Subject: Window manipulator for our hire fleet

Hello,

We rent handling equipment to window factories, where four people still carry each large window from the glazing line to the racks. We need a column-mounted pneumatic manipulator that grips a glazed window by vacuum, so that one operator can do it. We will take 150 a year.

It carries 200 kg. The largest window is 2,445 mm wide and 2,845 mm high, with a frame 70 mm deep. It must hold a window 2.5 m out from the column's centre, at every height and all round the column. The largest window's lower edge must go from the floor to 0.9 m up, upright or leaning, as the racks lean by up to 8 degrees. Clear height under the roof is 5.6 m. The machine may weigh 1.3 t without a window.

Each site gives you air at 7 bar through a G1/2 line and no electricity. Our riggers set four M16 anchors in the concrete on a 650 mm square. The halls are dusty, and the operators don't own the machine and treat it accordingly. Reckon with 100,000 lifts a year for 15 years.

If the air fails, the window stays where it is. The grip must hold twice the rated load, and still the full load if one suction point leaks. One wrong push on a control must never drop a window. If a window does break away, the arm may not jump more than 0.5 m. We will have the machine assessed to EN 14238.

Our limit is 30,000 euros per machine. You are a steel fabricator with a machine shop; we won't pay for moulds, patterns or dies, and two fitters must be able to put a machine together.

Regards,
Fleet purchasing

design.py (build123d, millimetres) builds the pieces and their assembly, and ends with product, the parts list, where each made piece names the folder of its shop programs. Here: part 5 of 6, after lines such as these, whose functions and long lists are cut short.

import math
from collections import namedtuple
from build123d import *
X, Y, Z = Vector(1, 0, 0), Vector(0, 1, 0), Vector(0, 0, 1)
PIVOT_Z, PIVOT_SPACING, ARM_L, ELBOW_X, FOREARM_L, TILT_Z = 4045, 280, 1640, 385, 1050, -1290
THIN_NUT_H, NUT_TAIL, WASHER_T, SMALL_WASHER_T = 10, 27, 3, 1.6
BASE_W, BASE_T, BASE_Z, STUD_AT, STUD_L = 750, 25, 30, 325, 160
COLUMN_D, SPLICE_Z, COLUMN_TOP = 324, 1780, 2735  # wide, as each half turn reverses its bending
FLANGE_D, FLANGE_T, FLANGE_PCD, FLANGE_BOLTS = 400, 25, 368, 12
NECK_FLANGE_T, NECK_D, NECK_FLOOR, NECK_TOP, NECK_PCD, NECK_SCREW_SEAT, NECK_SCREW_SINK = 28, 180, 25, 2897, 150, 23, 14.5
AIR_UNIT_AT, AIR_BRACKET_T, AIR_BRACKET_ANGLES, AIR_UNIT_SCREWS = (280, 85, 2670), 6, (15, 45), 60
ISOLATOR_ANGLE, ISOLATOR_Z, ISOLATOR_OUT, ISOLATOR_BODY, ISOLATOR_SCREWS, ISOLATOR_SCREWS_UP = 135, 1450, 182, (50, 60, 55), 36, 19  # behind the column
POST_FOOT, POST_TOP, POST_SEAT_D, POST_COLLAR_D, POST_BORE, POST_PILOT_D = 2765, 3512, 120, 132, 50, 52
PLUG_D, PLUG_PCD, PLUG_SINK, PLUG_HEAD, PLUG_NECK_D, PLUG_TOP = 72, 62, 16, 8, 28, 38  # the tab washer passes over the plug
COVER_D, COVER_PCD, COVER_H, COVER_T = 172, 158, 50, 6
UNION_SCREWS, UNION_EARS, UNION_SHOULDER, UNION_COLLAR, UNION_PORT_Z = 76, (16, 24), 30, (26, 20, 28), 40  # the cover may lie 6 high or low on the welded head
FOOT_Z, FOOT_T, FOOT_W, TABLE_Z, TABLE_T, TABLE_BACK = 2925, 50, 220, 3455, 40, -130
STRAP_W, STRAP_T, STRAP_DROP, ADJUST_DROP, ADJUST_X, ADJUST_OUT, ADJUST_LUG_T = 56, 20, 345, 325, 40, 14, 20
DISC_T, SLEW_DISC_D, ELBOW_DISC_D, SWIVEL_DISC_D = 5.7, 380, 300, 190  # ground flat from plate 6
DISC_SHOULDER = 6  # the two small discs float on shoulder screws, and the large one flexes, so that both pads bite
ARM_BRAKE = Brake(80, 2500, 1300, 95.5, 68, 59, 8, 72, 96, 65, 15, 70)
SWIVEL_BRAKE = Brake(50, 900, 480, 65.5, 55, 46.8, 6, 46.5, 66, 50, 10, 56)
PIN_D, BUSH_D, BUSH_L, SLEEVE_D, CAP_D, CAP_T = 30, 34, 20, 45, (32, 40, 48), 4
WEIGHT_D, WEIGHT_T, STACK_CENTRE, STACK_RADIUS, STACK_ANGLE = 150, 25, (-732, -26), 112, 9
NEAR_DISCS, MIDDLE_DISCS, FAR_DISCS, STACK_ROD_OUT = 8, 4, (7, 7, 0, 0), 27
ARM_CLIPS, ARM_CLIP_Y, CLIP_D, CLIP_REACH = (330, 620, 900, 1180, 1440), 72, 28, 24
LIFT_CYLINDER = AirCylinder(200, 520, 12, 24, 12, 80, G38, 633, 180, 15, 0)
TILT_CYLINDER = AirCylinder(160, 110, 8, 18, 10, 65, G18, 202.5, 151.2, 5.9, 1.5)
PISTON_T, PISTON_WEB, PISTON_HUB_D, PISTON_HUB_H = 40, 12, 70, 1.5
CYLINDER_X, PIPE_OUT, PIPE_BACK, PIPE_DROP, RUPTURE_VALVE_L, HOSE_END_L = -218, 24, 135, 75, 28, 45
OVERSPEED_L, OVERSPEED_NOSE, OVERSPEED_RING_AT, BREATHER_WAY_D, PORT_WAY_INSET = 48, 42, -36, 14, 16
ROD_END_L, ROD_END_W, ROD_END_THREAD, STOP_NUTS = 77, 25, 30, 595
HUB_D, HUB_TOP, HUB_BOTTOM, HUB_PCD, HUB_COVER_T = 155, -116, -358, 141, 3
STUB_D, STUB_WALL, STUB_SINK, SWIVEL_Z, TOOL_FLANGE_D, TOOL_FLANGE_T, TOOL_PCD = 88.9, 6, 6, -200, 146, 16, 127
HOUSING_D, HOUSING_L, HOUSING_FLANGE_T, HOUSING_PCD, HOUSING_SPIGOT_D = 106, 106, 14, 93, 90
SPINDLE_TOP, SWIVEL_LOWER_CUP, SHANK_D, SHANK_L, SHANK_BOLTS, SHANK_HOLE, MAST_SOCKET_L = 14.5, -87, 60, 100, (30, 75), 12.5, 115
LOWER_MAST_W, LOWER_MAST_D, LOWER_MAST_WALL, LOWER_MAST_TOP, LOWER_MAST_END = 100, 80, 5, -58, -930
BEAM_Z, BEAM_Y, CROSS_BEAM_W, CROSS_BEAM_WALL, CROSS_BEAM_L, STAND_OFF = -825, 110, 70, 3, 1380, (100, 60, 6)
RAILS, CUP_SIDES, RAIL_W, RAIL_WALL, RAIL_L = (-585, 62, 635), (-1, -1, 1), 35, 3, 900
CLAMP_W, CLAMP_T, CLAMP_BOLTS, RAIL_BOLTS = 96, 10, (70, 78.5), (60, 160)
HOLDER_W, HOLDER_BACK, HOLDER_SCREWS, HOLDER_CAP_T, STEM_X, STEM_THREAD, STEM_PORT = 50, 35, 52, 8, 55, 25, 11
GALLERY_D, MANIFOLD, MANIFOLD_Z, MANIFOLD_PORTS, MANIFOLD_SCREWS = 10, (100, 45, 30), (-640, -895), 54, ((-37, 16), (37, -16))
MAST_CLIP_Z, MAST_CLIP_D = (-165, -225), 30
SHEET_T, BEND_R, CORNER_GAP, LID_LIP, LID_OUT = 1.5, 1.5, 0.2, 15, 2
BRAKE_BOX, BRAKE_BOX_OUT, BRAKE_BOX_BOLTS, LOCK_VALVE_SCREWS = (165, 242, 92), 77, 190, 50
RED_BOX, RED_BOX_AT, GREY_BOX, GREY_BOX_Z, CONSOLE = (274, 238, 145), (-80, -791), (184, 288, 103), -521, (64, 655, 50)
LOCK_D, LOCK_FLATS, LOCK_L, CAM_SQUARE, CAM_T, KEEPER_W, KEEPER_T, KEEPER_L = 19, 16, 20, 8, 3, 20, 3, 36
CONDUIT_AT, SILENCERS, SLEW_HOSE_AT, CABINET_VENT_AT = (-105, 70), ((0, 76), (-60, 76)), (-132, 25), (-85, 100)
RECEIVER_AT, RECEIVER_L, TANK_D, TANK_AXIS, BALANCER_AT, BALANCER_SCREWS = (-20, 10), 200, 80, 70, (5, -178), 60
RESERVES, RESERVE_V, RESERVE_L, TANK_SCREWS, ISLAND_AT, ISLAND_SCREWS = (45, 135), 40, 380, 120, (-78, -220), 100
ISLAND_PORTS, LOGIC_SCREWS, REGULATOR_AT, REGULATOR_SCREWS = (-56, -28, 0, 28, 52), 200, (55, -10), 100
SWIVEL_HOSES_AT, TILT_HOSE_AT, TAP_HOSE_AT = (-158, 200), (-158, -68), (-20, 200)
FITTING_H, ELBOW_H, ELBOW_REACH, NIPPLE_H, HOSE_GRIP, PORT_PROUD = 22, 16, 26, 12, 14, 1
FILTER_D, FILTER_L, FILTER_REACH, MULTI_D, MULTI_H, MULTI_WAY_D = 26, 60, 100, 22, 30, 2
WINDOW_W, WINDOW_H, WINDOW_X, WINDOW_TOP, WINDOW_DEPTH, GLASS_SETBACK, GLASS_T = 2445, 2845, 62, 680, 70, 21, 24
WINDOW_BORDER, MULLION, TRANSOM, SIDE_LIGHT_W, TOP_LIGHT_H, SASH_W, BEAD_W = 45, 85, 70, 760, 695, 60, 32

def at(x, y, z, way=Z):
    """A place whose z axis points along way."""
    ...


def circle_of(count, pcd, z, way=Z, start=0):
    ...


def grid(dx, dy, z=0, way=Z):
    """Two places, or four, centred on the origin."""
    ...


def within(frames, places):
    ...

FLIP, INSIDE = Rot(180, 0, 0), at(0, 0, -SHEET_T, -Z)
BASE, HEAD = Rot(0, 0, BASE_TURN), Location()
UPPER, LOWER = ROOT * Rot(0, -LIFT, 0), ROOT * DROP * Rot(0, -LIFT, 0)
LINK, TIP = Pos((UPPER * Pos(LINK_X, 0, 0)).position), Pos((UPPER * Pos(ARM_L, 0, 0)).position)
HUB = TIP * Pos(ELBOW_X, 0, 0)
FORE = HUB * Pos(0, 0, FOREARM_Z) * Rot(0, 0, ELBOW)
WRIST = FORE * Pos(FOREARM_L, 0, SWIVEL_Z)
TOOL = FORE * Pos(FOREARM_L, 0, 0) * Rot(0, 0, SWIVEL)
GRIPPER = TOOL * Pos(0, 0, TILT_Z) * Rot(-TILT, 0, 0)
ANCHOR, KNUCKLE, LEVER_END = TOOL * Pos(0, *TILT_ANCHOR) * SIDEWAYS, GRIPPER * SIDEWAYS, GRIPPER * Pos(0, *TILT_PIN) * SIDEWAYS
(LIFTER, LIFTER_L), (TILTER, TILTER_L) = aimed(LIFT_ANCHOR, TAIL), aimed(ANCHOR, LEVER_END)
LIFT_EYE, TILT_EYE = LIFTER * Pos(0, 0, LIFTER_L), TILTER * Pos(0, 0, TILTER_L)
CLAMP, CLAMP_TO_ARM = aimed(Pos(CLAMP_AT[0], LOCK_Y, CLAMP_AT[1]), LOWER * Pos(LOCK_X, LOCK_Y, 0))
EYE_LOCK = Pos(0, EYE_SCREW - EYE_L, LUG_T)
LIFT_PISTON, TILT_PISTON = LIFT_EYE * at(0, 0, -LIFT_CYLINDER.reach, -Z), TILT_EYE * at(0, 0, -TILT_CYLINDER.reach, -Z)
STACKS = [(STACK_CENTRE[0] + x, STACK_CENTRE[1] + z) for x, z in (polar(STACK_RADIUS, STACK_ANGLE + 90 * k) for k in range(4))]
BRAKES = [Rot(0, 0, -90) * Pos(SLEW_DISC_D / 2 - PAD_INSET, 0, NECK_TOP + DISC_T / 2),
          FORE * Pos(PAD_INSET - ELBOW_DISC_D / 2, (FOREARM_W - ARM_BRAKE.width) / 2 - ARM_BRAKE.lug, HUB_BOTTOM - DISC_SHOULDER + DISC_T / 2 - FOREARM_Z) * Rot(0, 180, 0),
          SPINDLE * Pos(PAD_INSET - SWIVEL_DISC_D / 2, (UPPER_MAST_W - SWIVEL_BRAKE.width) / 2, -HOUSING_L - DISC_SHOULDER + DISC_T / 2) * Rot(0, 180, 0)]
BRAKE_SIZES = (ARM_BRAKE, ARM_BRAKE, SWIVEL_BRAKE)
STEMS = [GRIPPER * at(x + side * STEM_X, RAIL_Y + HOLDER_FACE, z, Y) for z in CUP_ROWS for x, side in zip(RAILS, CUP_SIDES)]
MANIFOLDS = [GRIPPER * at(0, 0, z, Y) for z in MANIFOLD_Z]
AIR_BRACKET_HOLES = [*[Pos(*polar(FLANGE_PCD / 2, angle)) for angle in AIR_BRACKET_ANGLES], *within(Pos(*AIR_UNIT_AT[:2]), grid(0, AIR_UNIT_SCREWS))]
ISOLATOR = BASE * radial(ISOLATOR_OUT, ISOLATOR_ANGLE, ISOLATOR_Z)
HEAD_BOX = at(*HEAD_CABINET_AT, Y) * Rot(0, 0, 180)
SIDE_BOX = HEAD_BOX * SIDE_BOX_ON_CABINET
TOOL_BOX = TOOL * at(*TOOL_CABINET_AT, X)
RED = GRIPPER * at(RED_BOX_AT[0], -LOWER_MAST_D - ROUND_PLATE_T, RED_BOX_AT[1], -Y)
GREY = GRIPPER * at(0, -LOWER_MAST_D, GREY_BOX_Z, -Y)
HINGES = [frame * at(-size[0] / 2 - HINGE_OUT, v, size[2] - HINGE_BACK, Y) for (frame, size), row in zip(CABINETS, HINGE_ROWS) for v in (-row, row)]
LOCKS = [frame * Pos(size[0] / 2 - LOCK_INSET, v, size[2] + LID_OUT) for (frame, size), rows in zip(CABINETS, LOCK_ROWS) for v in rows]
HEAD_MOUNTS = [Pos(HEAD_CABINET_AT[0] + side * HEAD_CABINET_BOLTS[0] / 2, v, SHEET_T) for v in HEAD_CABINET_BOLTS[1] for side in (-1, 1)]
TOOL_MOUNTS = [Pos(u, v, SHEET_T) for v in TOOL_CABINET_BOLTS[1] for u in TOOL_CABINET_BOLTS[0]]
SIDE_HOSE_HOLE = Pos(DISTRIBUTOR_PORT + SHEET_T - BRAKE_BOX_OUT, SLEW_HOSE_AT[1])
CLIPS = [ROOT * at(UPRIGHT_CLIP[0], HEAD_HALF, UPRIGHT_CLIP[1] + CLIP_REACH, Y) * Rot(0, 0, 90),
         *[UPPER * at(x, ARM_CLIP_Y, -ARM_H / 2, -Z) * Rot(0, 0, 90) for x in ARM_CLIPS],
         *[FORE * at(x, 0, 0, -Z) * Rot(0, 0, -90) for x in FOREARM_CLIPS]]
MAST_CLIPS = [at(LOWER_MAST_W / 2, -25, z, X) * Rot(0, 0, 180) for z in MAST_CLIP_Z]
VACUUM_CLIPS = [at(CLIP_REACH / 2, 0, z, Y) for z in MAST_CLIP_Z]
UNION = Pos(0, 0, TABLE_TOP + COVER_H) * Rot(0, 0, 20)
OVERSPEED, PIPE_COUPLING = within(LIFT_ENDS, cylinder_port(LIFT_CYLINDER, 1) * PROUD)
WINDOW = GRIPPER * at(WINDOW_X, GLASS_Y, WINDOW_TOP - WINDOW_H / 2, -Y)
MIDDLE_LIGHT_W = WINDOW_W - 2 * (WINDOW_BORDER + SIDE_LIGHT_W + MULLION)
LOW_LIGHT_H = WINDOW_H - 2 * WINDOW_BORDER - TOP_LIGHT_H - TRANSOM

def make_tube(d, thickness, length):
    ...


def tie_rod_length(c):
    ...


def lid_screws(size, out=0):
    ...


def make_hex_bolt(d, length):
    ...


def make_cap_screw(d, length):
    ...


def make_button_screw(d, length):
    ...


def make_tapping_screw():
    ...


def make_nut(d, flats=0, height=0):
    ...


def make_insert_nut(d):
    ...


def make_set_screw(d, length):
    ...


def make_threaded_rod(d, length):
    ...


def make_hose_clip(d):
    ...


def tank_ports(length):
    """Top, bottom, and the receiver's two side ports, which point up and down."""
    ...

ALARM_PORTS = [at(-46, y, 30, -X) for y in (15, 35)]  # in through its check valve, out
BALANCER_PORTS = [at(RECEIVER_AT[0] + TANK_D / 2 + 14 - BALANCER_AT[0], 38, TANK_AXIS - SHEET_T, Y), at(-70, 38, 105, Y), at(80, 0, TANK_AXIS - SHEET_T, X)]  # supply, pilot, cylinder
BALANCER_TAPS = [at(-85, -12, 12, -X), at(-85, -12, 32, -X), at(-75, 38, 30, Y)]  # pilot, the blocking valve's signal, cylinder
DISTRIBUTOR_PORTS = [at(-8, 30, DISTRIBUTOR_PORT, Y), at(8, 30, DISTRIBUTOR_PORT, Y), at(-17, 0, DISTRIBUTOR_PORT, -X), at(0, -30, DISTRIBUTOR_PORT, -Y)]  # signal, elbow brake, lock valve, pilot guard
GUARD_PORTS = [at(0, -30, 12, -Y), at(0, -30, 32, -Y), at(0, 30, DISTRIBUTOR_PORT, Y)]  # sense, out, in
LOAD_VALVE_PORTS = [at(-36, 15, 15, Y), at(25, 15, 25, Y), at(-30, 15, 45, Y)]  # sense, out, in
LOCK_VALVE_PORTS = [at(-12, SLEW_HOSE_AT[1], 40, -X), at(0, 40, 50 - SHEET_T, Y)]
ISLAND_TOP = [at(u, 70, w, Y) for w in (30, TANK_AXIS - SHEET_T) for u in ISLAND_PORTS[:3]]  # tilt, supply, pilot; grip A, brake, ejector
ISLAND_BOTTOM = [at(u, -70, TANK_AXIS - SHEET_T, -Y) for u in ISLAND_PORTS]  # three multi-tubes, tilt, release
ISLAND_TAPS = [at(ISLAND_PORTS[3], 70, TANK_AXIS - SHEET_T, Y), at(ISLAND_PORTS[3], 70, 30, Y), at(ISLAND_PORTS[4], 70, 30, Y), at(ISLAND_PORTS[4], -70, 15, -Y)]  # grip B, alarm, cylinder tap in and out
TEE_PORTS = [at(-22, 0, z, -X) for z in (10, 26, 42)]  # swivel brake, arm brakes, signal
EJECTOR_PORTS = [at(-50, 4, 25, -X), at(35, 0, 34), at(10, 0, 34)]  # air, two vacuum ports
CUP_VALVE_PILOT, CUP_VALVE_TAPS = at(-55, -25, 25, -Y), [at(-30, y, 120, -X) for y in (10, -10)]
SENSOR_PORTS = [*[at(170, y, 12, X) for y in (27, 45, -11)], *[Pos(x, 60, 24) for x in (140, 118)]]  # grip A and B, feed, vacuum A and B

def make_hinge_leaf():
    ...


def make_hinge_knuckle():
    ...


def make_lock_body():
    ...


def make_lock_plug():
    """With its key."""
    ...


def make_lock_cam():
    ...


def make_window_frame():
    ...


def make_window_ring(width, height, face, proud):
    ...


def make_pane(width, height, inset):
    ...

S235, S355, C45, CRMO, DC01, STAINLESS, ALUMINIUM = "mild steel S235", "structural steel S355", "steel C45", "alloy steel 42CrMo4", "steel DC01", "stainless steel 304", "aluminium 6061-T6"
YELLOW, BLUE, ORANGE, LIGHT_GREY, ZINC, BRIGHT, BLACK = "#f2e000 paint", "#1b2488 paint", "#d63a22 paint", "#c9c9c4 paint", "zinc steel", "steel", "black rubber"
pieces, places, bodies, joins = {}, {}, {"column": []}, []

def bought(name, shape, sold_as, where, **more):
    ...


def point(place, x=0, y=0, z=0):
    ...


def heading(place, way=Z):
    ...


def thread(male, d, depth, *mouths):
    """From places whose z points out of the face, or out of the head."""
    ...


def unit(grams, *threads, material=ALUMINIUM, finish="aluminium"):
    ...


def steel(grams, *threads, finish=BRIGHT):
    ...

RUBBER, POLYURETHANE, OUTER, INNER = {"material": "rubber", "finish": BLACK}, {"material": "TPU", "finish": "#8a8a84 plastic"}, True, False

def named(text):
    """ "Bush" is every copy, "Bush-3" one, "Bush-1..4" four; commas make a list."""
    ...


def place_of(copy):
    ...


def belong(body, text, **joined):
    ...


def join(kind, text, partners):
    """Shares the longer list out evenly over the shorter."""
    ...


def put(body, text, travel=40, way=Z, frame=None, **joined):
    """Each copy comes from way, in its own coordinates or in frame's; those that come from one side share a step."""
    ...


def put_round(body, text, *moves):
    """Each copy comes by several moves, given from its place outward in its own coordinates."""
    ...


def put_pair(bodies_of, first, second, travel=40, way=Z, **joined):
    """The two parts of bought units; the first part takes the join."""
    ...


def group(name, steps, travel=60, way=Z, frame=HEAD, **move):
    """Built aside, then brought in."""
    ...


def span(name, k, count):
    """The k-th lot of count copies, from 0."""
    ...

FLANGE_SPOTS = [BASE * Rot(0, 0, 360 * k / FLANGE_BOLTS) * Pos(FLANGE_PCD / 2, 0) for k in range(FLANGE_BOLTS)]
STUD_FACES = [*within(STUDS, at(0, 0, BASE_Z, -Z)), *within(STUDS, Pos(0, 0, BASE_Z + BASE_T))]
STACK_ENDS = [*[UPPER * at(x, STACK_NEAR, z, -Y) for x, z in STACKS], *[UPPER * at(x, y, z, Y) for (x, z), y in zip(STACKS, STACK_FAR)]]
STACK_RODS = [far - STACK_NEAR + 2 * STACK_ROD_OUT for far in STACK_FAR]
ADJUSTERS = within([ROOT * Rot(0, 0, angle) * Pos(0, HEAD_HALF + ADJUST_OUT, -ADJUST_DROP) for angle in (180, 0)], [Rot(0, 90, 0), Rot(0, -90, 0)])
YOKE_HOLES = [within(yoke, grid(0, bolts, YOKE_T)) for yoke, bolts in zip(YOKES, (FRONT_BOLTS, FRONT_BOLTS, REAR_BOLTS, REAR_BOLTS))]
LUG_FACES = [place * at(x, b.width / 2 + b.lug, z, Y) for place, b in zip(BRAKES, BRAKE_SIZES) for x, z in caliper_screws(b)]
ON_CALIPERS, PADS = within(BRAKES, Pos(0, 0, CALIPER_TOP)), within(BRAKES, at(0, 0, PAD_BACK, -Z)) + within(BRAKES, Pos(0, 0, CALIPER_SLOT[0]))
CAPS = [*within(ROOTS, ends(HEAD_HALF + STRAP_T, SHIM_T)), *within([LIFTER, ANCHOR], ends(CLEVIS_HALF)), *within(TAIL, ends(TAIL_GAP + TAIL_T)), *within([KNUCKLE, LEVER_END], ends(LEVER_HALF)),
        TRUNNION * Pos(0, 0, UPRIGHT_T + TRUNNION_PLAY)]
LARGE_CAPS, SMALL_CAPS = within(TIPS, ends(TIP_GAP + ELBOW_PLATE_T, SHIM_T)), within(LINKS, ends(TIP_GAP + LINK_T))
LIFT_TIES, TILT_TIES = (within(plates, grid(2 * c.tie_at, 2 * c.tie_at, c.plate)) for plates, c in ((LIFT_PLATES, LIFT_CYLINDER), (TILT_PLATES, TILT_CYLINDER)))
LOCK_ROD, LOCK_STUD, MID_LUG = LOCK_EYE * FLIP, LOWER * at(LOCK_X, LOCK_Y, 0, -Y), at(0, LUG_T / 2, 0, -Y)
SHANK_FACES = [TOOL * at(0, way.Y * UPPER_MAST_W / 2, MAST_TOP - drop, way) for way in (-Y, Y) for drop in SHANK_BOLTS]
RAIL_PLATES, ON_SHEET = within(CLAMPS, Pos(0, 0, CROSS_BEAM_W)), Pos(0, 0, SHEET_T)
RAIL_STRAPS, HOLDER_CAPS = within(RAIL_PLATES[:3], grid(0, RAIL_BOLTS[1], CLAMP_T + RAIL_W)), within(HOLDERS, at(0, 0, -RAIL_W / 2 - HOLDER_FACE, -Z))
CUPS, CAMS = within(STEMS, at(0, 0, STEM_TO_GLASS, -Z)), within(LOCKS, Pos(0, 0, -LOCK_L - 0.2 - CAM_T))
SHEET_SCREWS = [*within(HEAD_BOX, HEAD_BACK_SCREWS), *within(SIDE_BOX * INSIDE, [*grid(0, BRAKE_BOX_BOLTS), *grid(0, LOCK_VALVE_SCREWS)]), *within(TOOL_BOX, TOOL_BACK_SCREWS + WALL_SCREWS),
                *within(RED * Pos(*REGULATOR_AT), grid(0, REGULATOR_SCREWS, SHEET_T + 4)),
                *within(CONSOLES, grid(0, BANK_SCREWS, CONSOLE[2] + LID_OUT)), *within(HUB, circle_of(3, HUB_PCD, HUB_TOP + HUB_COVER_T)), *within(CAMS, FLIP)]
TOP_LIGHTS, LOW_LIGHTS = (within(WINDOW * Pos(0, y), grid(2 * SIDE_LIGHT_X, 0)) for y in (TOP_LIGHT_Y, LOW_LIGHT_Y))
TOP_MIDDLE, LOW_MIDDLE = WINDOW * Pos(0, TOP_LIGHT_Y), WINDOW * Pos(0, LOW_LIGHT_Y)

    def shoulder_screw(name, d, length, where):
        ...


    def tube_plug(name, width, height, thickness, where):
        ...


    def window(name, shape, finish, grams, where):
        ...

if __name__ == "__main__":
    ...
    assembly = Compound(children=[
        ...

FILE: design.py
        *tube_plug("Mast plug", LOWER_MAST_W, LOWER_MAST_D, LOWER_MAST_WALL, GRIPPER * at(0, -LOWER_MAST_D / 2, LOWER_MAST_END, -Z)),  # Mast plug
        *tube_plug("Beam plug", CROSS_BEAM_W, CROSS_BEAM_W, CROSS_BEAM_WALL, within(places["Cross beam"], [turn * Pos(0, 0, CROSS_BEAM_L / 2) for turn in (FLIP, Pos())])),  # Beam plug
        *tube_plug("Rail plug", RAIL_W, RAIL_W, RAIL_WALL, within(places["Rail"], [turn * Pos(0, 0, RAIL_L / 2) for turn in (FLIP, Pos())])),  # Rail plug
        *bought("Hose clip", make_hose_clip(CLIP_D), "P-clip 28", [*CLIPS, *within(GRIPPER, VACUUM_CLIPS)], **steel(25, finish=ZINC)),  # Hose clip
        *bought("Mast clip", make_hose_clip(MAST_CLIP_D), "P-clip 30", within(GRIPPER, MAST_CLIPS), **steel(32, finish=ZINC)),  # Mast clip
        *bought("Hinge leaf", make_hinge_leaf(), "weld-on lift-off hinge 40", HINGES, **unit(32, material=S235, finish="blackened steel")),  # Hinge leaf
        *bought("Hinge knuckle", make_hinge_knuckle(), "weld-on lift-off hinge 40", HINGES, **unit(21, material=S235, finish="blackened steel")),  # Hinge knuckle
        *bought("Lock body", make_lock_body(), "cam lock 19x20", LOCKS, **unit(28, thread(OUTER, 19, LOCK_L), material="zinc", finish="chrome")),  # Lock body
        *bought("Lock key", make_lock_plug(), "cam lock 19x20", LOCKS, **unit(30, thread(INNER, 6, 14, at(0, 0, -LOCK_L - CAM_T, -Z)), material="zinc", finish="black plastic")),  # Lock key
        *bought("Lock nut", make_nut(19, 23, 4), "panel nut M19x1", within(LOCKS, INSIDE), **steel(5, thread(INNER, 19, 4, FLIP), finish=ZINC)),  # Lock nut
        *bought("Lock cam", make_lock_cam(), "cam 34 for a cam lock", CAMS, **steel(15, finish=ZINC)),  # Lock cam

        *bought("Splice bolt", make_hex_bolt(14, 70), "ISO4017 M14x70", within(FLANGE_SPOTS, Pos(0, 0, SPLICE_Z + FLANGE_T))),  # Splice bolt
        *bought("Neck screw", make_cap_screw(14, 55), "ISO4762 M14x55", within(FLANGE_SPOTS, Pos(0, 0, COLUMN_TOP + NECK_FLANGE_T - NECK_SCREW_SINK))),  # Neck screw
        *bought("Nut M14", make_nut(14), "ISO4032 M14", [spot * at(0, 0, z - FLANGE_T, -Z) for z in (SPLICE_Z, COLUMN_TOP) for spot in FLANGE_SPOTS]),  # Nut M14
        *bought("Washer M16", make_tube(30, 6.5, WASHER_T), "ISO7089 M16", STUD_FACES + STACK_ENDS),  # Washer M16
        *bought("Nut M16", make_nut(16), "ISO4032 M16", within(STUD_FACES, Pos(0, 0, WASHER_T))),  # Nut M16
        *bought("Insert nut M16", make_insert_nut(16), "ISO7040 M16", within(STACK_ENDS, Pos(0, 0, WASHER_T))),  # Insert nut M16
        *bought("Long stack rod", make_threaded_rod(16, STACK_RODS[0]), f"ROD M16x{STACK_RODS[0]}", within(STACK_ENDS[:2], Pos(0, 0, STACK_ROD_OUT))),  # Long stack rod
        *bought("Short stack rod", make_threaded_rod(16, STACK_RODS[2]), f"ROD M16x{STACK_RODS[2]}", within(STACK_ENDS[2:4], Pos(0, 0, STACK_ROD_OUT))),  # Short stack rod
        *bought("Yoke bolt", make_hex_bolt(12, 160), "ISO4017 M12x160", YOKE_HOLES[0] + YOKE_HOLES[2]),  # Yoke bolt
        *bought("Mast bolt", make_hex_bolt(12, 100), "ISO4017 M12x100", SHANK_FACES[:2]),  # Mast bolt
        *bought("Nut M12", make_nut(12), "ISO4032 M12", LIFT_TIES + within(ADJUSTERS, Pos(0, 0, ADJUST_X + ADJUST_LUG_T))),  # Nut M12
        *bought("Insert nut M12", make_insert_nut(12), "ISO7040 M12", YOKE_HOLES[1] + YOKE_HOLES[3] + SHANK_FACES[2:]),  # Insert nut M12
        *bought("Adjusting screw", make_hex_bolt(12, 50), "ISO4017 M12x50", within(ADJUSTERS, Pos(0, 0, STRAP_W / 2 + 50))),  # Adjusting screw
        *bought("Nut M10", make_nut(10), "ISO4032 M10", TILT_TIES),  # Nut M10
        *bought("Swivel bolt", make_cap_screw(10, 30), "ISO4762 M10x30", within(WRIST, circle_of(6, TOOL_PCD, -HOUSING_FLANGE_T, -Z))),  # Swivel bolt
        *bought("Cap screw", make_button_screw(10, 25), "ISO7380 M10x25", within(CAPS + LARGE_CAPS + SMALL_CAPS, Pos(0, 0, CAP_T))),  # Cap screw
        *bought("Thin nut", make_nut(20, height=THIN_NUT_H), "ISO4035 M20x1.5", [LOCK_ROD * Pos(0, 0, z) for z in (ROD_END_L, STOP_NUTS, STOP_NUTS + THIN_NUT_H)]),  # Thin nut
        *bought("Insert nut M20", make_insert_nut(20), "ISO10511 M20x1.5", [*within([LIFT_PISTON, TILT_PISTON], Pos(0, 0, PISTON_WEB)), LOCK_STUD * Pos(0, 0, ROD_END_W / 2), *within(STEMS, FLIP)]),  # Insert nut M20
        *bought("Set screw", make_set_screw(8, 10), "ISO4026 M8x10", within([LIFT_EYE, TILT_EYE], MID_LUG * EYE_LOCK)),  # Set screw
        *bought("Screw M8", make_button_screw(8, 16), "ISO7380 M8x16", [*within(BASE, circle_of(6, NECK_PCD, NECK_TOP + DISC_T)), *within(BASE * Pos(0, 0, COLUMN_TOP + NECK_FLANGE_T + AIR_BRACKET_T), AIR_BRACKET_HOLES), *within(HEAD_BOX, HEAD_MOUNTS)]),  # Screw M8
        *bought("Cabinet screw", make_button_screw(8, 10), "ISO7380 M8x10", within(TOOL_BOX, TOOL_MOUNTS)),  # Cabinet screw
        *bought("Washer M8", make_tube(16, 3.8, SMALL_WASHER_T), "ISO7089 M8", LUG_FACES),  # Washer M8
        *bought("Caliper screw", make_cap_screw(8, 30), "ISO4762 M8x30", within(LUG_FACES, Pos(0, 0, SMALL_WASHER_T))),  # Caliper screw
        *bought("Clamp bolt", make_hex_bolt(8, 90), "ISO4017 M8x90", within(RAIL_PLATES, grid(*CLAMP_BOLTS, CLAMP_T))),  # Clamp bolt
        *bought("Strap bolt", make_hex_bolt(8, 55), "ISO4017 M8x55", within(RAIL_STRAPS, grid(RAIL_BOLTS[0], 0, CLAMP_T))),  # Strap bolt
        *bought("Brake screw", make_cap_screw(8, 80), "ISO4762 M8x80", within(ON_CALIPERS[:2], grid(ARM_BRAKE.screws, ARM_BRAKE.screws, ARM_BRAKE.length))),  # Brake screw
        *bought("Swivel brake screw", make_cap_screw(6, 65), "ISO4762 M6x65", within(ON_CALIPERS[2], grid(SWIVEL_BRAKE.screws, SWIVEL_BRAKE.screws, SWIVEL_BRAKE.length))),  # Swivel brake screw
        *bought("Holder screw", make_cap_screw(6, 20), "ISO4762 M6x20", within(HOLDER_CAPS, grid(HOLDER_SCREWS, 0, HOLDER_CAP_T))),  # Holder screw
        *bought("Isolator screw", make_cap_screw(6, 65), "ISO4762 M6x65", within(ISOLATOR * Pos(0, ISOLATOR_SCREWS_UP), grid(ISOLATOR_SCREWS, 0, ISOLATOR_BODY[2]))),  # Isolator screw
        *bought("Cover screw", make_button_screw(6, 16), "ISO7380 M6x16", within(UNION, circle_of(4, COVER_PCD, COVER_T - COVER_H, start=45))),  # Cover screw
        *bought("Screw M6", make_button_screw(6, 12), "ISO7380 M6x12", SHEET_SCREWS),  # Screw M6
        *bought("Clip screw", make_button_screw(5, 8), "ISO7380 M5x8", within(CLIPS + within(GRIPPER, VACUUM_CLIPS + MAST_CLIPS), Pos(CLIP_REACH, 0, 2))),  # Clip screw
        *bought("Logic screw", make_button_screw(5, 12), "ISO7380 M5x12", within(GREY, grid(0, LOGIC_SCREWS, SHEET_T + 4))),  # Logic screw
        *bought("Manifold screw", make_cap_screw(5, 35), "ISO4762 M5x35", within(MANIFOLDS, [Pos(*spot, MANIFOLD[2]) for spot in MANIFOLD_SCREWS])),  # Manifold screw
        *bought("Nut M6", make_nut(6), "ISO4032 M6", within(SIDE_BOX, grid(0, BRAKE_BOX_BOLTS, SHEET_T))),  # Nut M6
        *shoulder_screw("Union screw", 6, UNION_SHOULDER, within(UNION, grid(0, UNION_SCREWS))),  # Union screw
        *bought("Plug screw", make_cap_screw(5, 16), "ISO4762 M5x16", within(BASE, circle_of(4, PLUG_PCD, POST_TOP + PLUG_HEAD, start=45))),  # Plug screw
        *shoulder_screw("Elbow disc screw", 8, DISC_SHOULDER, within(HUB, circle_of(6, HUB_PCD, HUB_BOTTOM, -Z))),  # Elbow disc screw
        *shoulder_screw("Disc screw", 6, DISC_SHOULDER, within(WRIST, circle_of(4, HOUSING_PCD, -HOUSING_L, -Z, 45))),  # Disc screw
        *bought("Lid screw", make_tapping_screw(), "TAPPING 3.5x9.5", [*within(RED, lid_screws(RED_BOX, LID_OUT)), *within(GREY, lid_screws(GREY_BOX, LID_OUT))]),  # Lid screw

        *window("Window frame", make_window_frame(), "aluminium", 36000, WINDOW),  # Window frame
        *window("Sash", make_window_ring(SIDE_LIGHT_W, TOP_LIGHT_H, SASH_W, GLASS_SETBACK + 8), "#77706c paint", 3500, TOP_LIGHTS),  # Sash
        *window("Sash bead", make_window_ring(SIDE_LIGHT_W - 2 * SASH_W, TOP_LIGHT_H - 2 * SASH_W, BEAD_W / 2, GLASS_SETBACK), "#6b3a26 paint", 700, TOP_LIGHTS),  # Sash bead
        *window("Side bead", make_window_ring(SIDE_LIGHT_W, LOW_LIGHT_H, BEAD_W, GLASS_SETBACK), "#4d3526 paint", 1600, LOW_LIGHTS),  # Side bead
        *window("Top bead", make_window_ring(MIDDLE_LIGHT_W, TOP_LIGHT_H, BEAD_W, GLASS_SETBACK), "#3c3836 paint", 800, TOP_MIDDLE),  # Top bead
        *window("Middle bead", make_window_ring(MIDDLE_LIGHT_W, LOW_LIGHT_H, BEAD_W, GLASS_SETBACK), "#3c3836 paint", 1600, LOW_MIDDLE),  # Middle bead
        *window("Sash pane", make_pane(SIDE_LIGHT_W, TOP_LIGHT_H, SASH_W + BEAD_W / 2), "clear", 10500, TOP_LIGHTS),  # Sash pane
        *window("Side pane", make_pane(SIDE_LIGHT_W, LOW_LIGHT_H, BEAD_W), "clear", 40500, LOW_LIGHTS),  # Side pane
        *window("Top pane", make_pane(MIDDLE_LIGHT_W, TOP_LIGHT_H, BEAD_W), "clear", 11400, TOP_MIDDLE),  # Top pane
        *window("Middle pane", make_pane(MIDDLE_LIGHT_W, LOW_LIGHT_H, BEAD_W), "clear", 35000, LOW_MIDDLE),  # Middle pane
    ])

    # ------------------------------------------------------------ Order of assembly; all welds are MAG, made before painting: a butt weld at the forearm's root, bevel welds under the fillets of the column's flanges, fillets elsewhere
    # Screws in tapped holes and plain nuts are set with medium threadlocker, and the bearings and the cylinders' bores are greased
    # Bolts that pull on a plate across a gap take less than the table's torque: yoke and clamp bolts 20 Nm, strap bolts 10 Nm, tie rods 25 Nm

    def capped(body, first, last):
        return put(body, f"Pin cap-{first}..{last}", 10) + put(body, f"Cap screw-{first}..{last}")

    def pad(body, k, travel):
        return put_pair((body, body), span("Brake pad", k, 1), span("Brake lining", k, 1), travel)

    def brake(k, body, puck, port):
        caliper, actuator, rod, screws = (span(name, k, count) if BRAKE_SIZES[k] is ARM_BRAKE else f"Swivel {name.lower()}"
                                          for name, count in (("Caliper", 1), ("Brake cylinder", 1), ("Brake rod", 1), ("Brake screw", 4)))
        return group(puck, [
            put(body, caliper), pad(body, len(BRAKES) + k, 50),
            group(puck + " cylinder", [put_pair((body, puck), actuator, rod), pad(puck, k, 15), put(body, port, 10)], 25, Z, BRAKES[k]),
            put(body, screws, 85)], 100, X, BRAKES[k]) + put(body, span("Washer M8", k, 2), 10) + put(body, span("Caliper screw", k, 2), 35)

    def cylinder(k, name, frame, c, mounting, nuts):
        body, piston = name.lower() + " cylinder", name.lower() + " piston"
        return [
            put(body, f"{name} rear plate"), put(body, mounting, 30, -Z, frame, weld=f"{name} rear plate"),
            group(body + " rear", [put(body, f"{name} rear cover"), stretched(body, f"{name} cover ring-1"), put(body, span("Dowel", 2 * k, 2), 15, press=f"{name} rear cover")], 30, Z, frame),
            put(body, f"{name} barrel"),
            group(piston, [
                put(piston, f"{name} piston"), stretched(piston, f"{name} piston seal, {name} guide band"), put(piston, span("Rod ring", k, 1), 10, -Z),
                put(piston, "Tilt bumper", 10, glue="Tilt piston") if c.cushion else [],
                put(piston, f"{name} piston rod"), put(piston, span("Insert nut M20", k, 1))], c.barrel, Z, frame),
            put(piston, "Stop tube", c.reach, rests="Lift piston") if c is LIFT_CYLINDER else [],
            group(body + " front", [
                put(body, f"{name} front cover"), stretched(body, f"{name} cover ring-2"), put(body, span("Dowel", 2 * k + 1, 2), 15, press=f"{name} front cover"),
                put(body, f"Bush-{15 + k}", 40, -Z, press=f"{name} front cover"), put(body, span("Rod seal", k, 1), press=f"{name} front cover")], c.reach, Z, frame),
            group(body + " plate", [put(body, f"{name} front plate"), put(body, span("Rod wiper", k, 1), 10, -Z, press=f"{name} front plate")], c.reach, Z, frame),
            put(body, f"{name} tie rod", tie_rod_length(c)), put(body, nuts, 20),
            group(piston + " eye", [put(piston, span("Rod eye", k, 1)), put(piston, span("Bush", 2 + k, 2), press=span("Rod eye", k, 1))], 40, Z, frame),
            put(piston, span("Set screw", k, 1), 12)]

    def arm(k, body, tube):
        return [put(body, tube), put(body, span("Root boss", k, 1), 60, -X, weld=tube), put(body, span("Tip boss", k, 1), 60, X, weld=tube), put(body, span("Link sleeve", k, 1), 250, weld=tube)]

    def arm_bearings(k, body):
        steps = [put(body, span("Bush", 4 + k, 2), press=span("Link sleeve", k, 1))]
        for n, boss_name, other in ((2 * k, "Root boss", "head"), (2 * k + 1, "Tip boss", "elbow bracket")):
            steps += [put_pair((body, other), span("Pivot cup", n, 2), span("Pivot cone", n, 2), press=span(boss_name, k, 1)),
                      put(body, span("Pivot seal", n, 2), press=span(boss_name, k, 1)), put(other, span("Bearing spacer", n, 1))]
        return steps

    def cabinet(k, body, name, keepers):
        return put(body, name) + put(body, keepers, 30, X, weld=name) + put(body, span("Hinge leaf", k, 2), 20, -X, weld=name)

    def door(k, name, locks):
        body, hinge = name.lower(), HINGES[2 * k]
        steps = [put(body, name), put(body, span("Hinge knuckle", k, 2), 20, -X, weld=name)]
        for n in locks:
            steps += [put_pair((body, f"key {n}"), f"Lock body-{n}", f"Lock key-{n}"), put(body, f"Lock nut-{n}"), put(f"key {n}", f"Lock cam-{n}", 10, -Z), put(f"key {n}", f"Screw M6-{39 + n}", 15)]
        return group(body, steps, turn={"at": point(hinge), "axis": heading(hinge, -Z), "angle": 60}, path=[heading(hinge, 16 * Z), heading(hinge, -60 * Y)])

    def rail(k):
        steps = [put("gripper", f"Rail-{k}"), put("gripper", span("Rail plug", k - 1, 2), 20, press=f"Rail-{k}")]
        for n in (k, k + len(RAILS)):
            steps += [put("gripper", f"Cup holder-{n}", clamp=f"Rail-{k}"), put("gripper", f"Holder cap-{n}", clamp=f"Rail-{k}"), put("gripper", span("Holder screw", n - 1, 2)), put("gripper", f"Cup stem-{n}", 80),
                      put("gripper", f"Insert nut M20-{3 + n}"), put("gripper", f"Cup filter-{n}"), put_pair(("gripper", "gripper"), f"Cup hub-{n}", f"Cup pad-{n}", 30, -Z)]
        return group(f"rail {k}", steps, 60, Y, GRIPPER)

    def clips(body, first, last):
        return put(body, f"Hose clip-{first}..{last}", 15) + put(body, f"Clip screw-{first}..{last}", 15)

    def stretched(body, text):
        return [{"put": [copy], "in_place": "opened"} for copy in belong(body, text)]

    def one_by_one(body, text, *move, **joined):
        return [step for copy in named(text) for step in put(body, copy, *move, **joined)]

    order = sum([
        put("column", "Floor stud"), put("column", "Nut M16-1..4", STUD_L, -Z), put("column", "Washer M16-1..4", STUD_L, -Z),
        group("base", [
            put("column", "Base plate"), put("column", "Column tube", weld="Base plate"), put("column", "Gusset", 40, X, weld="Base plate"),
            put("column", "Socket flange-1", 40, -Z, weld="Column tube"), put("column", "Isolator bracket", 40, Y, weld="Column tube")], STUD_L),
        put("column", "Washer M16-5..8", STUD_L), put("column", "Nut M16-5..8", STUD_L),
        group("isolator", [put_pair(("column", "isolator knob"), "Isolator", "Isolator knob"), put("column", "Isolator elbow, Silencer-3", 12)], 40, Z, ISOLATOR), put("column", "Isolator screw", 70),
        group("extension", [put("column", "Spigot flange"), put("column", "Extension tube", weld="Spigot flange"), put("column", "Socket flange-2", 40, -Z, weld="Extension tube")]),
        put_round("column", "Splice bolt", 80 * Z, 200 * X), put_round("column", "Nut M14-1..12", 30 * Z, 200 * X),
        group("neck", [
            put("column", "Neck"), put("column", "Post", 140, press="Neck"),
            put("column", "Neck screw", 60), put("column", "Slew disc", POST_TOP - NECK_TOP + 20), put("column", "Screw M8-1..6", 20),
            put("column", "Abutment ring", POST_TOP - NECK_TOP), one_by_one("column", "Slew seal, Lower slew cone", POST_TOP - NECK_TOP, -Z)]),
        put_round("column", "Nut M14-13..24", 30 * Z, 200 * X), put("column", "Air bracket", 60, X), put("column", "Screw M8-7..8", 20),
        group("plug", [put("column", "Union plug"), put("column", "Main fitting-2", 10)]), put("column", "Plug screw", 20),
        group("air unit", [
            put_pair(("column", "column"), "Air unit", "Air unit knob"), put_pair(("column", "column"), "Gauge-1", "Gauge dial-1"), put("column", "Inlet coupling, Main fitting-1", 15)], 100, X, BASE),
        put("column", "Screw M8-9..10", 20),

        group("head", [
            put("head", "Foot plate"), put("head", "Hub tube", weld="Foot plate"), put("head", "Table", weld="Hub tube"), put("head", "Near upright, Far upright", 60, Y, weld="Table"),
            put("head", "Adjusting lug", 20, Y, weld="Near upright, Far upright"), put("head", "Cabinet bracket", 40, Y, weld="Hub tube"), put("head", "Lift lug", 20, Y, weld="Foot plate"),
            put("head", "Brake lug-1", 20, X, weld="Foot plate"), put("head", "Bush-1..2", press="Lift lug"), put("head", "Bush-17", press="Near upright"),
            put("head", "Lower slew cup", 60, press="Foot plate")], POST_TOP + PLUG_TOP - FOOT_Z + 20),
        put_pair(("head", "column"), "Upper slew cup", "Upper slew cone", 100, press="Table"), put("column", "Slew washer", 70), put("column", "Slew nut", 70),
        put("head", "Slew cover", 70), put("head", "Cover screw", 20), put_pair(("head", "column"), "Union body", "Union stem"), put("head", "Union screw, Main fitting-3", 30),
        brake(0, "head", "slew puck", "Pilot fitting-5"),
        group("lift cylinder", [*cylinder(0, "Lift", LIFTER, LIFT_CYLINDER, "Clevis ear", "Nut M12-1..8"), put("lift cylinder", "Rupture valve, Vent filter, Pipe coupling", 15),
                                group("overspeed valve", [put("lift cylinder", "Overspeed valve"), stretched("lift cylinder", "Overspeed ring")], OVERSPEED_NOSE + 5, Z, OVERSPEED),
                                put("lift cylinder", "Bypass pipe", 20, X, crimp="Overspeed valve, Pipe coupling")], 100, Z, LIFTER),
        put("lift cylinder", "Clevis pin-1", 80), capped("lift cylinder", 5, 6),
        put("rod clamp", "Rod clamp", 40, Y), capped("rod clamp", 15, 15), put("rod clamp", "Pilot fitting-6", 10),
        put("lock rod", "Lock rod", 400, -Z), one_by_one("lock rod", "Stop ring-1, Stop washer-1, Upper stop sleeve, Thin nut-1", 160, -Z),
        one_by_one("lock rod", "Stop ring-2, Stop washer-2, Lower stop sleeve, Thin nut-2..3", 160),

        group("lower arm", [*arm(1, "lower arm", "Lower arm tube"), put("lower arm", "Lock stud", weld="Lower arm tube"), *arm_bearings(1, "lower arm"),
                            put_pair(("lower arm", "lock rod"), "Rod end ball", "Rod end", 55), put("lower arm", "Insert nut M20-3")], 450, Z, CLAMP),
        put("head", "Root sleeve-2"), put("head", "Root pin-2", 400),
        group("upper arm", [*arm(0, "upper arm", "Upper arm tube"), put("upper arm", "Tail cheek-1", 110, weld="Root boss-1"), put("upper arm", "Tail cheek-2", 110, -Z, weld="Root boss-1"),
                            *arm_bearings(0, "upper arm"), clips("upper arm", 2, 6)], 200, Z, UPPER),
        put("head", "Root sleeve-1"), put("head", "Root pin-1", 400), put("head", "Levelling strap-1"), put("head", "Levelling strap-2", 40, -Z), put("head", "Shim-1..2", 10, -Z), capped("head", 1, 4),
        put("head", "Nut M12-9..12", 10), put("head", "Adjusting screw", 55),
        group("elbow bracket", [
            put("elbow bracket", "Elbow hub"), put("elbow bracket", "Elbow roof", weld="Elbow hub"), put("elbow bracket", "Elbow floor", 50, -Z, weld="Elbow hub"),
            put("elbow bracket", "Elbow side", weld="Elbow roof, Elbow floor"), put("elbow bracket", "Far elbow side", 40, -Z, weld="Elbow roof, Elbow floor"),
            put("elbow bracket", "Elbow stop", 20, -Y, weld="Elbow floor"), put("elbow bracket", "Lower elbow cup, Elbow cup", 60, press="Elbow hub"),
            put("elbow bracket", "Elbow disc", 40, -Z), put("elbow bracket", "Elbow disc screw", 30), put_pair(("elbow bracket", "elbow bracket"), "Buffer stud", "Elbow buffer", 20)], 150, X),
        put("elbow bracket", "Tip sleeve"), put("elbow bracket", "Tip pin", 280), put("elbow bracket", "Shim-3..4", 10, -Z), put("elbow bracket", "Tip cap", 10), put("elbow bracket", "Cap screw-16..19"),
        put("links", "Link pin", 280), put("links", "Link-1"), put("links", "Link-2", 40, -Z), put("links", "Link cap", 10), put("links", "Cap screw-20..23"),
        group("beam", [
            put("upper arm", "Beam plate-1"), put("upper arm", "Front yoke-1, Rear yoke-1", 100, Y, weld="Beam plate-1"),
            put("upper arm", "Beam plate-2", 100, -Z, weld="Front yoke-1, Rear yoke-1")], 250, Z, UPPER),
        put("upper arm", "Eye spacer-1..2", 200, Z, UPPER), put("upper arm", "Tail pin", 160), capped("upper arm", 9, 10),
        put("upper arm", "Yoke bolt", 170), put("upper arm", "Front yoke-2, Rear yoke-2", 45), put("upper arm", "Insert nut M12-1..4", 30),

        group("forearm", [
            put("forearm", "Forearm tube"), put("forearm", "Root block", 40, -X, weld="Forearm tube"), put("forearm", "Forearm cap", weld="Forearm tube"), put("forearm", "Elbow dog", 40, Y, weld="Forearm tube"),
            put("forearm", "Stub", 40, -Z, weld="Forearm tube"), put("forearm", "Tool flange", 40, -Z, weld="Stub"), put("forearm", "Brake lug-2", 20, X, weld="Root block"),
            put("forearm", "Elbow spindle", 380, -Z, press="Root block"), put("forearm", "Elbow spacer", 270), one_by_one("forearm", "Elbow seal, Lower elbow cone", 250, -Z),
            clips("forearm", 7, 10)], 260, -Z),
        put("forearm", "Elbow cone", 60), put("forearm", "Elbow washer"), put("forearm", "Elbow nut"),
        group("elbow cover", [put("elbow bracket", "Elbow cover"), put("elbow bracket", "Elbow grommet", 10, snap="Elbow cover")], 20), put("elbow bracket", "Screw M6-37..39", 15),
        brake(1, "forearm", "elbow puck", "Brake elbow-1"),
        group("swivel", [
            put("forearm", "Swivel housing"), put("forearm", "Lower swivel cup, Swivel cup", press="Swivel housing"), stretched("forearm", "Swivel ring"),
            group("spindle", [put("mast", "Swivel spindle"), put("mast", "Air way plug", 10), one_by_one("mast", "Swivel seal, Lower swivel cone", 130, -Z)], 140, -Z),
            put("mast", "Swivel cone"), put("mast", "Swivel washer"), put("mast", "Swivel nut")], 30, -Z),
        put("forearm", "Swivel bolt"), put("forearm", "Swivel disc", 140, -Z), put("forearm", "Disc screw", 20),
        put("forearm", "Pilot fitting-1..2, Pilot fitting-8, Supply fitting-1", 10), put("mast", "Pilot fitting-3..4, Pilot fitting-9, Supply fitting-2", 10),
        group("mast", [
            put("mast", "Upper mast"), put("mast", "Mast socket", weld="Upper mast"), put("mast", "Tilt sleeve", 100, weld="Upper mast"), put("mast", "Tilt bracket", 20, X, weld="Upper mast"),
            put("mast", "Cabinet bar", weld="Upper mast, Mast socket"), put("mast", "Swivel brake lug", 20, -Z, weld="Mast socket"), put("mast", "Bush-13..14", press="Tilt sleeve")], SHANK_L + 10, -Z),
        put("mast", "Mast bolt", 110), put("mast", "Insert nut M12-5..6", 25), brake(2, "mast", "swivel puck", "Brake elbow-2"),
        group("gripper", [
            put("gripper", "Lower mast"), put("gripper", "Tilt lever-1", weld="Lower mast"), put("gripper", "Tilt lever-2", 40, -Z, weld="Lower mast"),
            put("gripper", "Stand off, Round plate", weld="Lower mast"), put("gripper", "Mast plate", weld="Stand off"),
            put("gripper", "Handle bracket", 20, -X, weld="Lower mast"), put("gripper", "Handle strut", 20, -Y, weld="Stand off"),
            put("gripper", "Handle socket", 20, -X, weld="Handle strut, Handle bracket"), put("gripper", "Handle half", 40, X, weld="Handle socket-1"),
            put("gripper", "Console tab", 30, Y, weld="Handle half"), put("gripper", "Left console, Right console", 60, -Z, weld="Console tab")], 100, -Z),
        put("gripper", "Tilt pin-1", 130), capped("gripper", 11, 12),
        group("tilt cylinder", [*cylinder(1, "Tilt", TILTER, TILT_CYLINDER, "Tilt lug", "Nut M10-1..8"), put("tilt cylinder", "Bush-3..4", press="Tilt lug"), put("tilt cylinder", "Tilt valve", 10)], 200, X, ANCHOR),
        put("mast", "Clevis pin-2", 80), capped("mast", 7, 8), put("gripper", "Eye spacer-3..4", 70, X), put("gripper", "Tilt pin-2", 130), capped("gripper", 13, 14),

        put("gripper", "Manifold", 400, X), *[put_round("gripper", f"Manifold screw-{n}, Manifold screw-{n + 2}", 40 * Z, side * 400 * X) for n, side in ((1, -1), (2, 1))],
        put("gripper", "Vacuum fitting, Vacuum elbow", 8),
        put("gripper", "Mast clip, Hose clip-11..12", 15), put("gripper", "Clip screw-11..14", 15),
        put("gripper", "Regulator box, Logic box"), put("gripper", "Regulators, Logic block", 150), put("gripper", "Screw M6-31..32, Logic screw, Multi elbow, Multi coupling-3", 15),
        put("gripper", "Regulator lid, Logic lid", 20, -Z), put("gripper", "Lid screw", 12),
        put("gripper", "Button bank", 55), put("gripper", "Push button, Release button, Grip button, Lowering button, Selector, Multi coupling-1..2, Multi coupling-4", 15),
        put("gripper", "Console cover", 20, -Z), put("gripper", "Screw M6-33..36", 15),
        put("gripper", "Cross beam", 40, X), put("gripper", "Clamp plate, Rail plate"), put("gripper", "Clamp bolt", 100),
        put("gripper", "Beam plug", 20, press="Cross beam"), put("gripper", "Mast plug", 70, press="Lower mast"),
        rail(1), rail(2), rail(3), put("gripper", "Rail strap"), put("gripper", "Strap bolt", 60),

        group("tool cabinet", [
            cabinet(2, "mast", "Tool cabinet", "Tool keeper"), put("mast", "Small grommet-2..4, Grommet-2..6, Large grommet-3", 10, snap="Tool cabinet"),
            put_round("mast", "Vacuum reserve-2", -40 * X, 160 * Z), put("mast", "Vacuum reserve-1, Valve island, Brake tee, Ejector, Vacuum valve, Cup valve, Load valve, Alarm reserve", 160, Z, TOOL_BOX), put("mast", "Screw M6-13..30", 15),
            put_pair(("mast", "mast"), "Gauge-2", "Gauge dial-2"), put("mast", "Whistle", 15)], 60, Z, TOOL_BOX),
        put("mast", "Cabinet screw", 20),
        group("head cabinet", [
            cabinet(0, "head", "Head cabinet", "Keeper-1"), put("head", "Grommet-1, Large grommet-1..2", 10, snap="Head cabinet"),
            group("brake cabinet", [cabinet(1, "head", "Brake cabinet", "Keeper-2"), put("head", "Small grommet-1", 10, snap="Brake cabinet")], 30, Z, SIDE_BOX),
            put("head", "Lock valve, Nut M6", 100), put("head", "Screw M6-9..12", 15),
            put("head", "Receiver", 180), put("head", "Safety valve", 12), put("head", "Balancer, Distributor, Pilot guard", 180), put("head", "Screw M6-1..8, Pilot fitting-7, Silencer-1..2", 15)], 100, Y),
        put("head", "Screw M8-11..14", 20),
        put("head", "Hose end", 130), put("lift cylinder", "Lift pipe", 15),  # the lift hose comes with both ends crimped on; the straight one goes in through its grommet
        clips("head", 1, 1),

        *[put("upper arm", f"Counterweight-{n + 1}", 180, Vector(x - STACK_CENTRE[0], 0, z - STACK_CENTRE[1]).normalized(), UPPER) for n, (x, z) in enumerate(STACKS * MIDDLE_DISCS)],
        put("upper arm", "Long stack rod, Short stack rod", STACK_RODS[0]),
        *[put("upper arm", span("Counterweight", MIDDLE_DISCS + n, 4), 240) for n in range(NEAR_DISCS)],
        *[put("upper arm", span("Counterweight", 2 * (MIDDLE_DISCS + NEAR_DISCS) + n, 2), 220) for n in range(FAR_DISCS[0])],
        put("upper arm", "Washer M16-9..16"), put("upper arm", "Insert nut M16"),
        door(0, "Head door", [1]), door(1, "Brake door", [2]), door(2, "Tool door", [3, 4]),
        group("window", [  # the load: it arrives glazed, and hangs on the cups by vacuum alone
            put("gripper", "Window frame"), put("gripper", "Sash, Side bead, Top bead, Middle bead", 80), put("gripper", "Sash bead", 80),
            put("gripper", "Sash pane, Side pane, Top pane, Middle pane", 80)], 60, -Z, WINDOW),
    ], [])
    join("weld", "Gusset", "Column tube")
    join("weld", "Handle half", "Handle socket-2")
    join("clamp", "Cross beam", "Mast plate, Clamp plate, Rail plate")
    join("clamp", "Rail", "Rail plate-1..3")
    join("clamp", "Rail", "Rail strap")
    join("press", "Stop ring", "Lock rod")
    join("glue", "Elbow buffer", "Buffer stud")  # bonded by the buffer's maker
    join("press", "Lift piston seal", "Lift piston")  # stretched into its groove
    join("press", "Lower slew cone, Upper slew cone", "Post")
    join("press", "Lower elbow cone, Elbow cone", "Elbow spindle")
    join("press", "Lower swivel cone, Swivel cone", "Swivel spindle")

    # ------------------------------------------------------------ Air
    # One supply: filtered air at 7 bar from the air unit and its check valve, through isolator, post and rotary union to the receiver. There is no wire on the machine.
    # Shutting the isolator exhausts receiver and tool: the brakes go on, and the valves at both cylinders shut.
    # Lift cylinder: from the balancer (hose 16, crimped at both ends). The regulator block's two pressures go through the right console
    # and the island to the logic block, which picks one as the pilot (hose 6): 3.2 bar balances the empty tool and 6.2 bar the rated load.
    # The balancer's throttles hold the loaded arm to 0.43 m/s. Its blocking valve is opened only by the brake signal, through the pilot guard:
    # parking, a lost supply, or a lost pilot or signal hose shuts the cylinder's air in. If the lift hose fails, the rupture valve in the port does.
    # A lost load: at 0.55 m/s upward the air that leaves the rear chamber trips the overspeed valve, which shuts the breather and lets the rod side's
    # air under the piston until only 3.5 bar lie between them. The arm stops within 0.4 m; the valve resets once the rear chamber has bled down.
    # Cylinder tap (hose 6, behind a 0.8 mm jet): through swivel and island to the load valve, and on to the left console's lowering button.
    # That button needs no supply: it vents the tap, lets the arm down at 13 mm/s and then empties the cylinder.
    # Tilt cylinder: an exhaust-centre 5/3 valve of the island (two hoses 8). The check valve in each port opens only while the other hose
    # has pressure (two hoses 6), and its throttle meters the air out for 20 mm/s; its push pin vents the chamber for service.
    # Three disc brakes and the rod lock: on by spring, off with air from a 3/2 valve of the island through brake tee and distributor (hose 6).
    # The distributor's regulator leaves the elbow about 15 Nm of drag; the elbow's axis is set plumb at half load.
    # The rod lock steadies the parked arm against 190 N at the tool; the shut-in air holds the load.
    # Cups: circuit A is cups 1, 3 and 5 and circuit B cups 2, 4 and 6, so that each is a triangle over both rows. Each has one side of the
    # ejector, its reserve, its half of the cup valve and its manifold (hose 12), and alone holds 7.1 kN in shear at -0.75 bar and a friction of 0.5.
    # Each circuit has its own tap, side of the vacuum valve and grip signal. The logic block's memory takes the loaded pressure when A and B both grip,
    # and gives it up when neither does: one leak only sounds the whistle. The alarm reserve feeds signals and whistle, for a minute if the supply fails.
    # Release: while both yellow buttons are held, the pilot ramps down to the empty pressure. A hanging window only sinks, and keeps the cylinder's
    # pressure up; once it stands, that falls under 3.6 bar and the load valve passes the request to the cup valve, which shuts the reserves and vents the cups.
    # A hose 14 is a sheath of eleven tubes 3x2: a supply, eight signals and the two pressures, or on the left the cylinder tap. The island's sockets for them are drawn with one bore

    LAST_OPEN_STEP = "Clip screw-1"
    FLOOR_HOSE = ((310, -425, 8), (100, -425, 8), (-320, -400, 8), (-685, -445, 8), (-870, -590, 8), (-975, -783, 8))
    HOSES = {6: "PU hose 6x4 black", 8: "PU hose 8x6 black", 12: "PU hose 12x9 black", 14: "PU multi-tube hose 14x12 black", 16: "rubber hose 16x10 black"}

    def mouth(copy, port=Pos(), out=FITTING_H - HOSE_GRIP):
        place = place_of(copy) * port
        return {"on": copy, "by": "fitting", "at": point(place, z=out), "out": heading(place)}

    def nipple(copy, port):
        return mouth(copy, port, 0)

    def elbow(copy):
        return mouth(copy, at(0, 0, ELBOW_H, X), ELBOW_REACH - HOSE_GRIP)

    def cup(n):
        return mouth(f"Cup filter-{n}", at(0, 0, ELBOW_H, X), FILTER_REACH - HOSE_GRIP)

    def multi(n):
        return mouth(f"Multi coupling-{n}", out=MULTI_H - HOSE_GRIP)

    def clip(copy, d=CLIP_D):
        return {"by": copy, "at": point(place_of(copy), z=d / 2 + 2), "along": heading(place_of(copy), Y)}

    def breakout(frame, spot, way):
        return {"at": point(frame, *spot), "along": heading(frame, way)}

    def via(frame, *spots):
        return [point(frame, *spot) for spot in spots]

    def line(d, start, end):
        return {"kind": HOSES[d], "d": d, "from": start, "to": end}

    def tie(copy, frame, spot, way):
        return {"tie": copy, **breakout(frame, spot, way)}

    def hose(name, d, length, start, end, *points, after=LAST_OPEN_STEP, **holds):
        return {"name": name, "after": after, "ends": {"a": start, "b": end}, "holds": holds, "runs": [["a", length, *sum(points, []), "b"]], "cables": [line(d, "a", "b")]}

    RECEIVER_PORTS, RESERVE_PORTS = tank_ports(RECEIVER_L), tank_ports(RESERVE_L)
    ISLAND_UP, ISLAND_DOWN, ISLAND_TAP, TEE_OUT, EJECTOR_OUT, MONITOR, LOAD_VALVE = ([nipple(copy, port) for port in ports] for copy, ports in (
        ("Valve island-1", ISLAND_TOP), ("Valve island-1", ISLAND_BOTTOM), ("Valve island-1", ISLAND_TAPS), ("Brake tee-1", TEE_PORTS), ("Ejector-1", EJECTOR_PORTS),
        ("Vacuum valve-1", SENSOR_PORTS), ("Load valve-1", LOAD_VALVE_PORTS)))
    harnesses = [
        hose("Supply", 16, 2740, mouth("Inlet coupling-1", out=95), {"by": "open", "at": point(BASE, *FLOOR_HOSE[0]), "out": heading(BASE, X)},
             via(BASE, (280, 49, 1900), (280, 86, 1300), (280, 100, 730), (300, 60, 330), (380, -80, 130), (420, -300, 50))),
        hose("Isolator feed", 12, 1425, mouth("Main fitting-1"), elbow("Isolator elbow-1"), via(BASE, (150, 0, 2670), (95, 5, 2640), (80, 25, 2550), (-56, 76, 1620), (-74, 76, 1520), (-108, 108, 1497)), after="Nut M14-24"),
        hose("Riser", 12, 2265, elbow("Isolator elbow-2"), mouth("Main fitting-2"), via(BASE, (-108, 108, 1403), (-61, 61, 1425), (-46, 31, 1520), (-15, -15, 2600), (0, 0, 2770), (0, 0, 3100)), after="Nut M14-24"),
        hose("Receiver feed", 12, 570, mouth("Main fitting-3"), nipple("Receiver-1", RECEIVER_PORTS[0]), via(HEAD, (130, 70, 3560), (140, 180, 3510), (65, 210, 3440), (35, 200, 3363))),
        hose("Balancer feed", 12, 145, nipple("Receiver-1", RECEIVER_PORTS[3]), nipple("Balancer-1", BALANCER_PORTS[0])),
        hose("Lift", 16, 435, mouth("Hose end-1", out=HOSE_END_L), {**mouth("Lift pipe-1", at(PIPE_BACK, PIPE_DROP, PIPE_OUT, Y), 0), "on": "Rupture valve-1", "drawn": "Lift pipe-1"},
             via(HEAD, (-160, 200, 2965), (-280, 170, 3040)), ["rod", 455], via(LIFTER, (-130, -20, 390)), rod=tie("Lift tie rod-1", LIFTER, (-90, 90, 220), Z)),
        hose("Pilot sense", 6, 86, nipple("Balancer-1", BALANCER_TAPS[0]), nipple("Pilot guard-1", GUARD_PORTS[0])),
        hose("Blocking signal", 6, 86, nipple("Pilot guard-1", GUARD_PORTS[1]), nipple("Balancer-1", BALANCER_TAPS[1])),
        hose("Guard feed", 6, 70, nipple("Distributor-1", DISTRIBUTOR_PORTS[3]), nipple("Pilot guard-1", GUARD_PORTS[2])),
        hose("Slew brake", 6, 430, mouth("Pilot fitting-7"), mouth("Pilot fitting-5"), via(HEAD, (147, 30, 3140), (150, -110, 3015))),
        hose("Lock valve", 6, 91, nipple("Distributor-1", DISTRIBUTOR_PORTS[2]), nipple("Lock valve-1", LOCK_VALVE_PORTS[0]), via(SIDE_BOX * SIDE_HOSE_HOLE, (0, 0, 0))),
        hose("Rod lock", 6, 555, nipple("Lock valve-1", LOCK_VALVE_PORTS[1]), mouth("Pilot fitting-6"), via(HEAD, (240, 207, 3264), (245, 150, 3360), (275, -60, 3425))),
        {"name": "Arm", "after": LAST_OPEN_STEP,
         "ends": {"supply": nipple("Receiver-1", RECEIVER_PORTS[2]), "pilot": nipple("Balancer-1", BALANCER_PORTS[1]), "tap": nipple("Balancer-1", BALANCER_TAPS[2]),
                  "signal": nipple("Distributor-1", DISTRIBUTOR_PORTS[0]), "brake": nipple("Distributor-1", DISTRIBUTOR_PORTS[1]),
                  "swivel supply": mouth("Supply fitting-1"), "swivel pilot": mouth("Pilot fitting-1"), "swivel signal": mouth("Pilot fitting-2"), "swivel tap": mouth("Pilot fitting-8"),
                  "elbow brake": elbow("Brake elbow-1")},
         "holds": {"cabinet": breakout(HEAD_BOX, (CONDUIT_AT[0], 195, CONDUIT_AT[1]), Y), "spindle": breakout(FORE, (0, 0, 10), -Z), "nose": breakout(FORE, (955, 0, -112), -Z),
                   **{f"c{n}": clip(f"Hose clip-{n}") for n in range(1, len(CLIPS) + 1)}},
         "runs": [["supply", 185, "cabinet"], ["pilot", 355, *via(HEAD_BOX, (-75, 30, 106)), "cabinet"], ["signal", 160, "cabinet"], ["brake", 160, "cabinet"],
                  ["tap", 355, *via(HEAD_BOX, (-88, 30, 34)), "cabinet"],
                  {"via": ["cabinet", 415, *via(HEAD, (120, 200, 3370), (175, 200, 3500), (150, 200, 3615)), "c1",
                           930, *via(HEAD, (-70, 205, 3660), (-140, 225, 3770), (-70, 235, 3900), (80, 215, 3960), (230, 115, 3995)), "c2", 291, "c3", 281, "c4", 281, "c5", 261, "c6",
                           1055, *via(TIP, (0, 55, -90), (80, 35, -50), (150, 15, 0), (260, 0, 30), (358, 0, -22), (ELBOW_X, 0, -115), (ELBOW_X, 0, -300)), "spindle",
                           315, *via(FORE, (25, 0, -65), (100, 0, -70), (170, 0, -30)), "c7", 211, "c8", 211, "c9", 211, "c10", 147, "nose"], "cover": "conduit 20"},
                  ["spindle", 250, *via(FORE, (-8, 35, -48), (-30, 72, -18), (-66, 68, 8)), "elbow brake"],
                  ["nose", 195, *via(FORE, (925, 0, -215)), "swivel supply"], ["nose", 185, *via(FORE, (940, 45, -205)), "swivel pilot"], ["nose", 215, *via(FORE, (940, -45, -235)), "swivel signal"],
                  ["nose", 250, *via(FORE, (955, -50, -190), (975, -95, -245)), "swivel tap"]],
         "cables": [line(8, "supply", "swivel supply"), line(6, "pilot", "swivel pilot"), line(6, "signal", "swivel signal"), line(6, "tap", "swivel tap"), line(6, "brake", "elbow brake")]},
        hose("Tool supply", 8, 715, mouth("Supply fitting-2"), ISLAND_UP[1], via(TOOL, (-25, -120, -380), (-15, -85, -510)), via(TOOL_BOX, (-153, 195, 0), (-135, 140, 45), (-110, 0, 32))),
        hose("Tool pilot", 6, 755, mouth("Pilot fitting-3"), ISLAND_UP[2], via(TOOL, (-85, -80, -380), (-35, -65, -520)), via(TOOL_BOX, (-153, 205, 0), (-110, 160, 40), (-80, 0, 32))),
        hose("Tool tap", 6, 670, mouth("Pilot fitting-9"), ISLAND_TAP[2], via(TOOL, (0, 100, -370), (0, 85, -500)), via(TOOL_BOX, (*TAP_HOSE_AT, 0), (-22, 150, 38), (-26, 0, 32))),
        hose("Brake signal", 6, 515, mouth("Pilot fitting-4"), TEE_OUT[1], via(TOOL, (35, -115, -370), (0, -100, -500)), via(TOOL_BOX, (-163, 205, 0), (-160, 210, 90))),
        hose("Swivel brake", 6, 485, elbow("Brake elbow-2"), TEE_OUT[0], via(TOOL, (-58, 35, -470), (-52, -25, -525), (-30, -68, -555)), via(TOOL_BOX, (-163, 195, 0), (-175, 205, 90))),
        hose("Brake feed", 6, 425, ISLAND_UP[4], TEE_OUT[2], via(TOOL_BOX, (-105, 30, 108))),
        hose("Ejector feed", 8, 195, ISLAND_UP[5], EJECTOR_OUT[0]),
        hose("Grip A", 6, 175, ISLAND_UP[3], MONITOR[0], via(TOOL_BOX, (-154, -100, 86))),
        hose("Grip B", 6, 280, ISLAND_TAP[0], MONITOR[1], via(TOOL_BOX, (-65, -95, 105), (-115, -85, 128), (-165, -120, 122))),
        *[hose(f"Vacuum tap {side}", 6, 235, nipple("Cup valve-1", port), end) for side, port, end in zip("AB", CUP_VALVE_TAPS, MONITOR[3:])],
        hose("Alarm charge", 6, 505, ISLAND_TAP[1], nipple("Alarm reserve-1", ALARM_PORTS[0])),
        hose("Alarm feed", 6, 585, nipple("Alarm reserve-1", ALARM_PORTS[1]), MONITOR[2], via(TOOL_BOX, (-75, 180, 14), (-125, 40, 14), (-172, -60, 58))),
        hose("Load sense", 6, 100, ISLAND_TAP[3], LOAD_VALVE[0]),
        hose("Release request", 6, 105, ISLAND_DOWN[4], LOAD_VALVE[2]),
        hose("Release", 6, 88, LOAD_VALVE[1], nipple("Cup valve-1", CUP_VALVE_PILOT)),
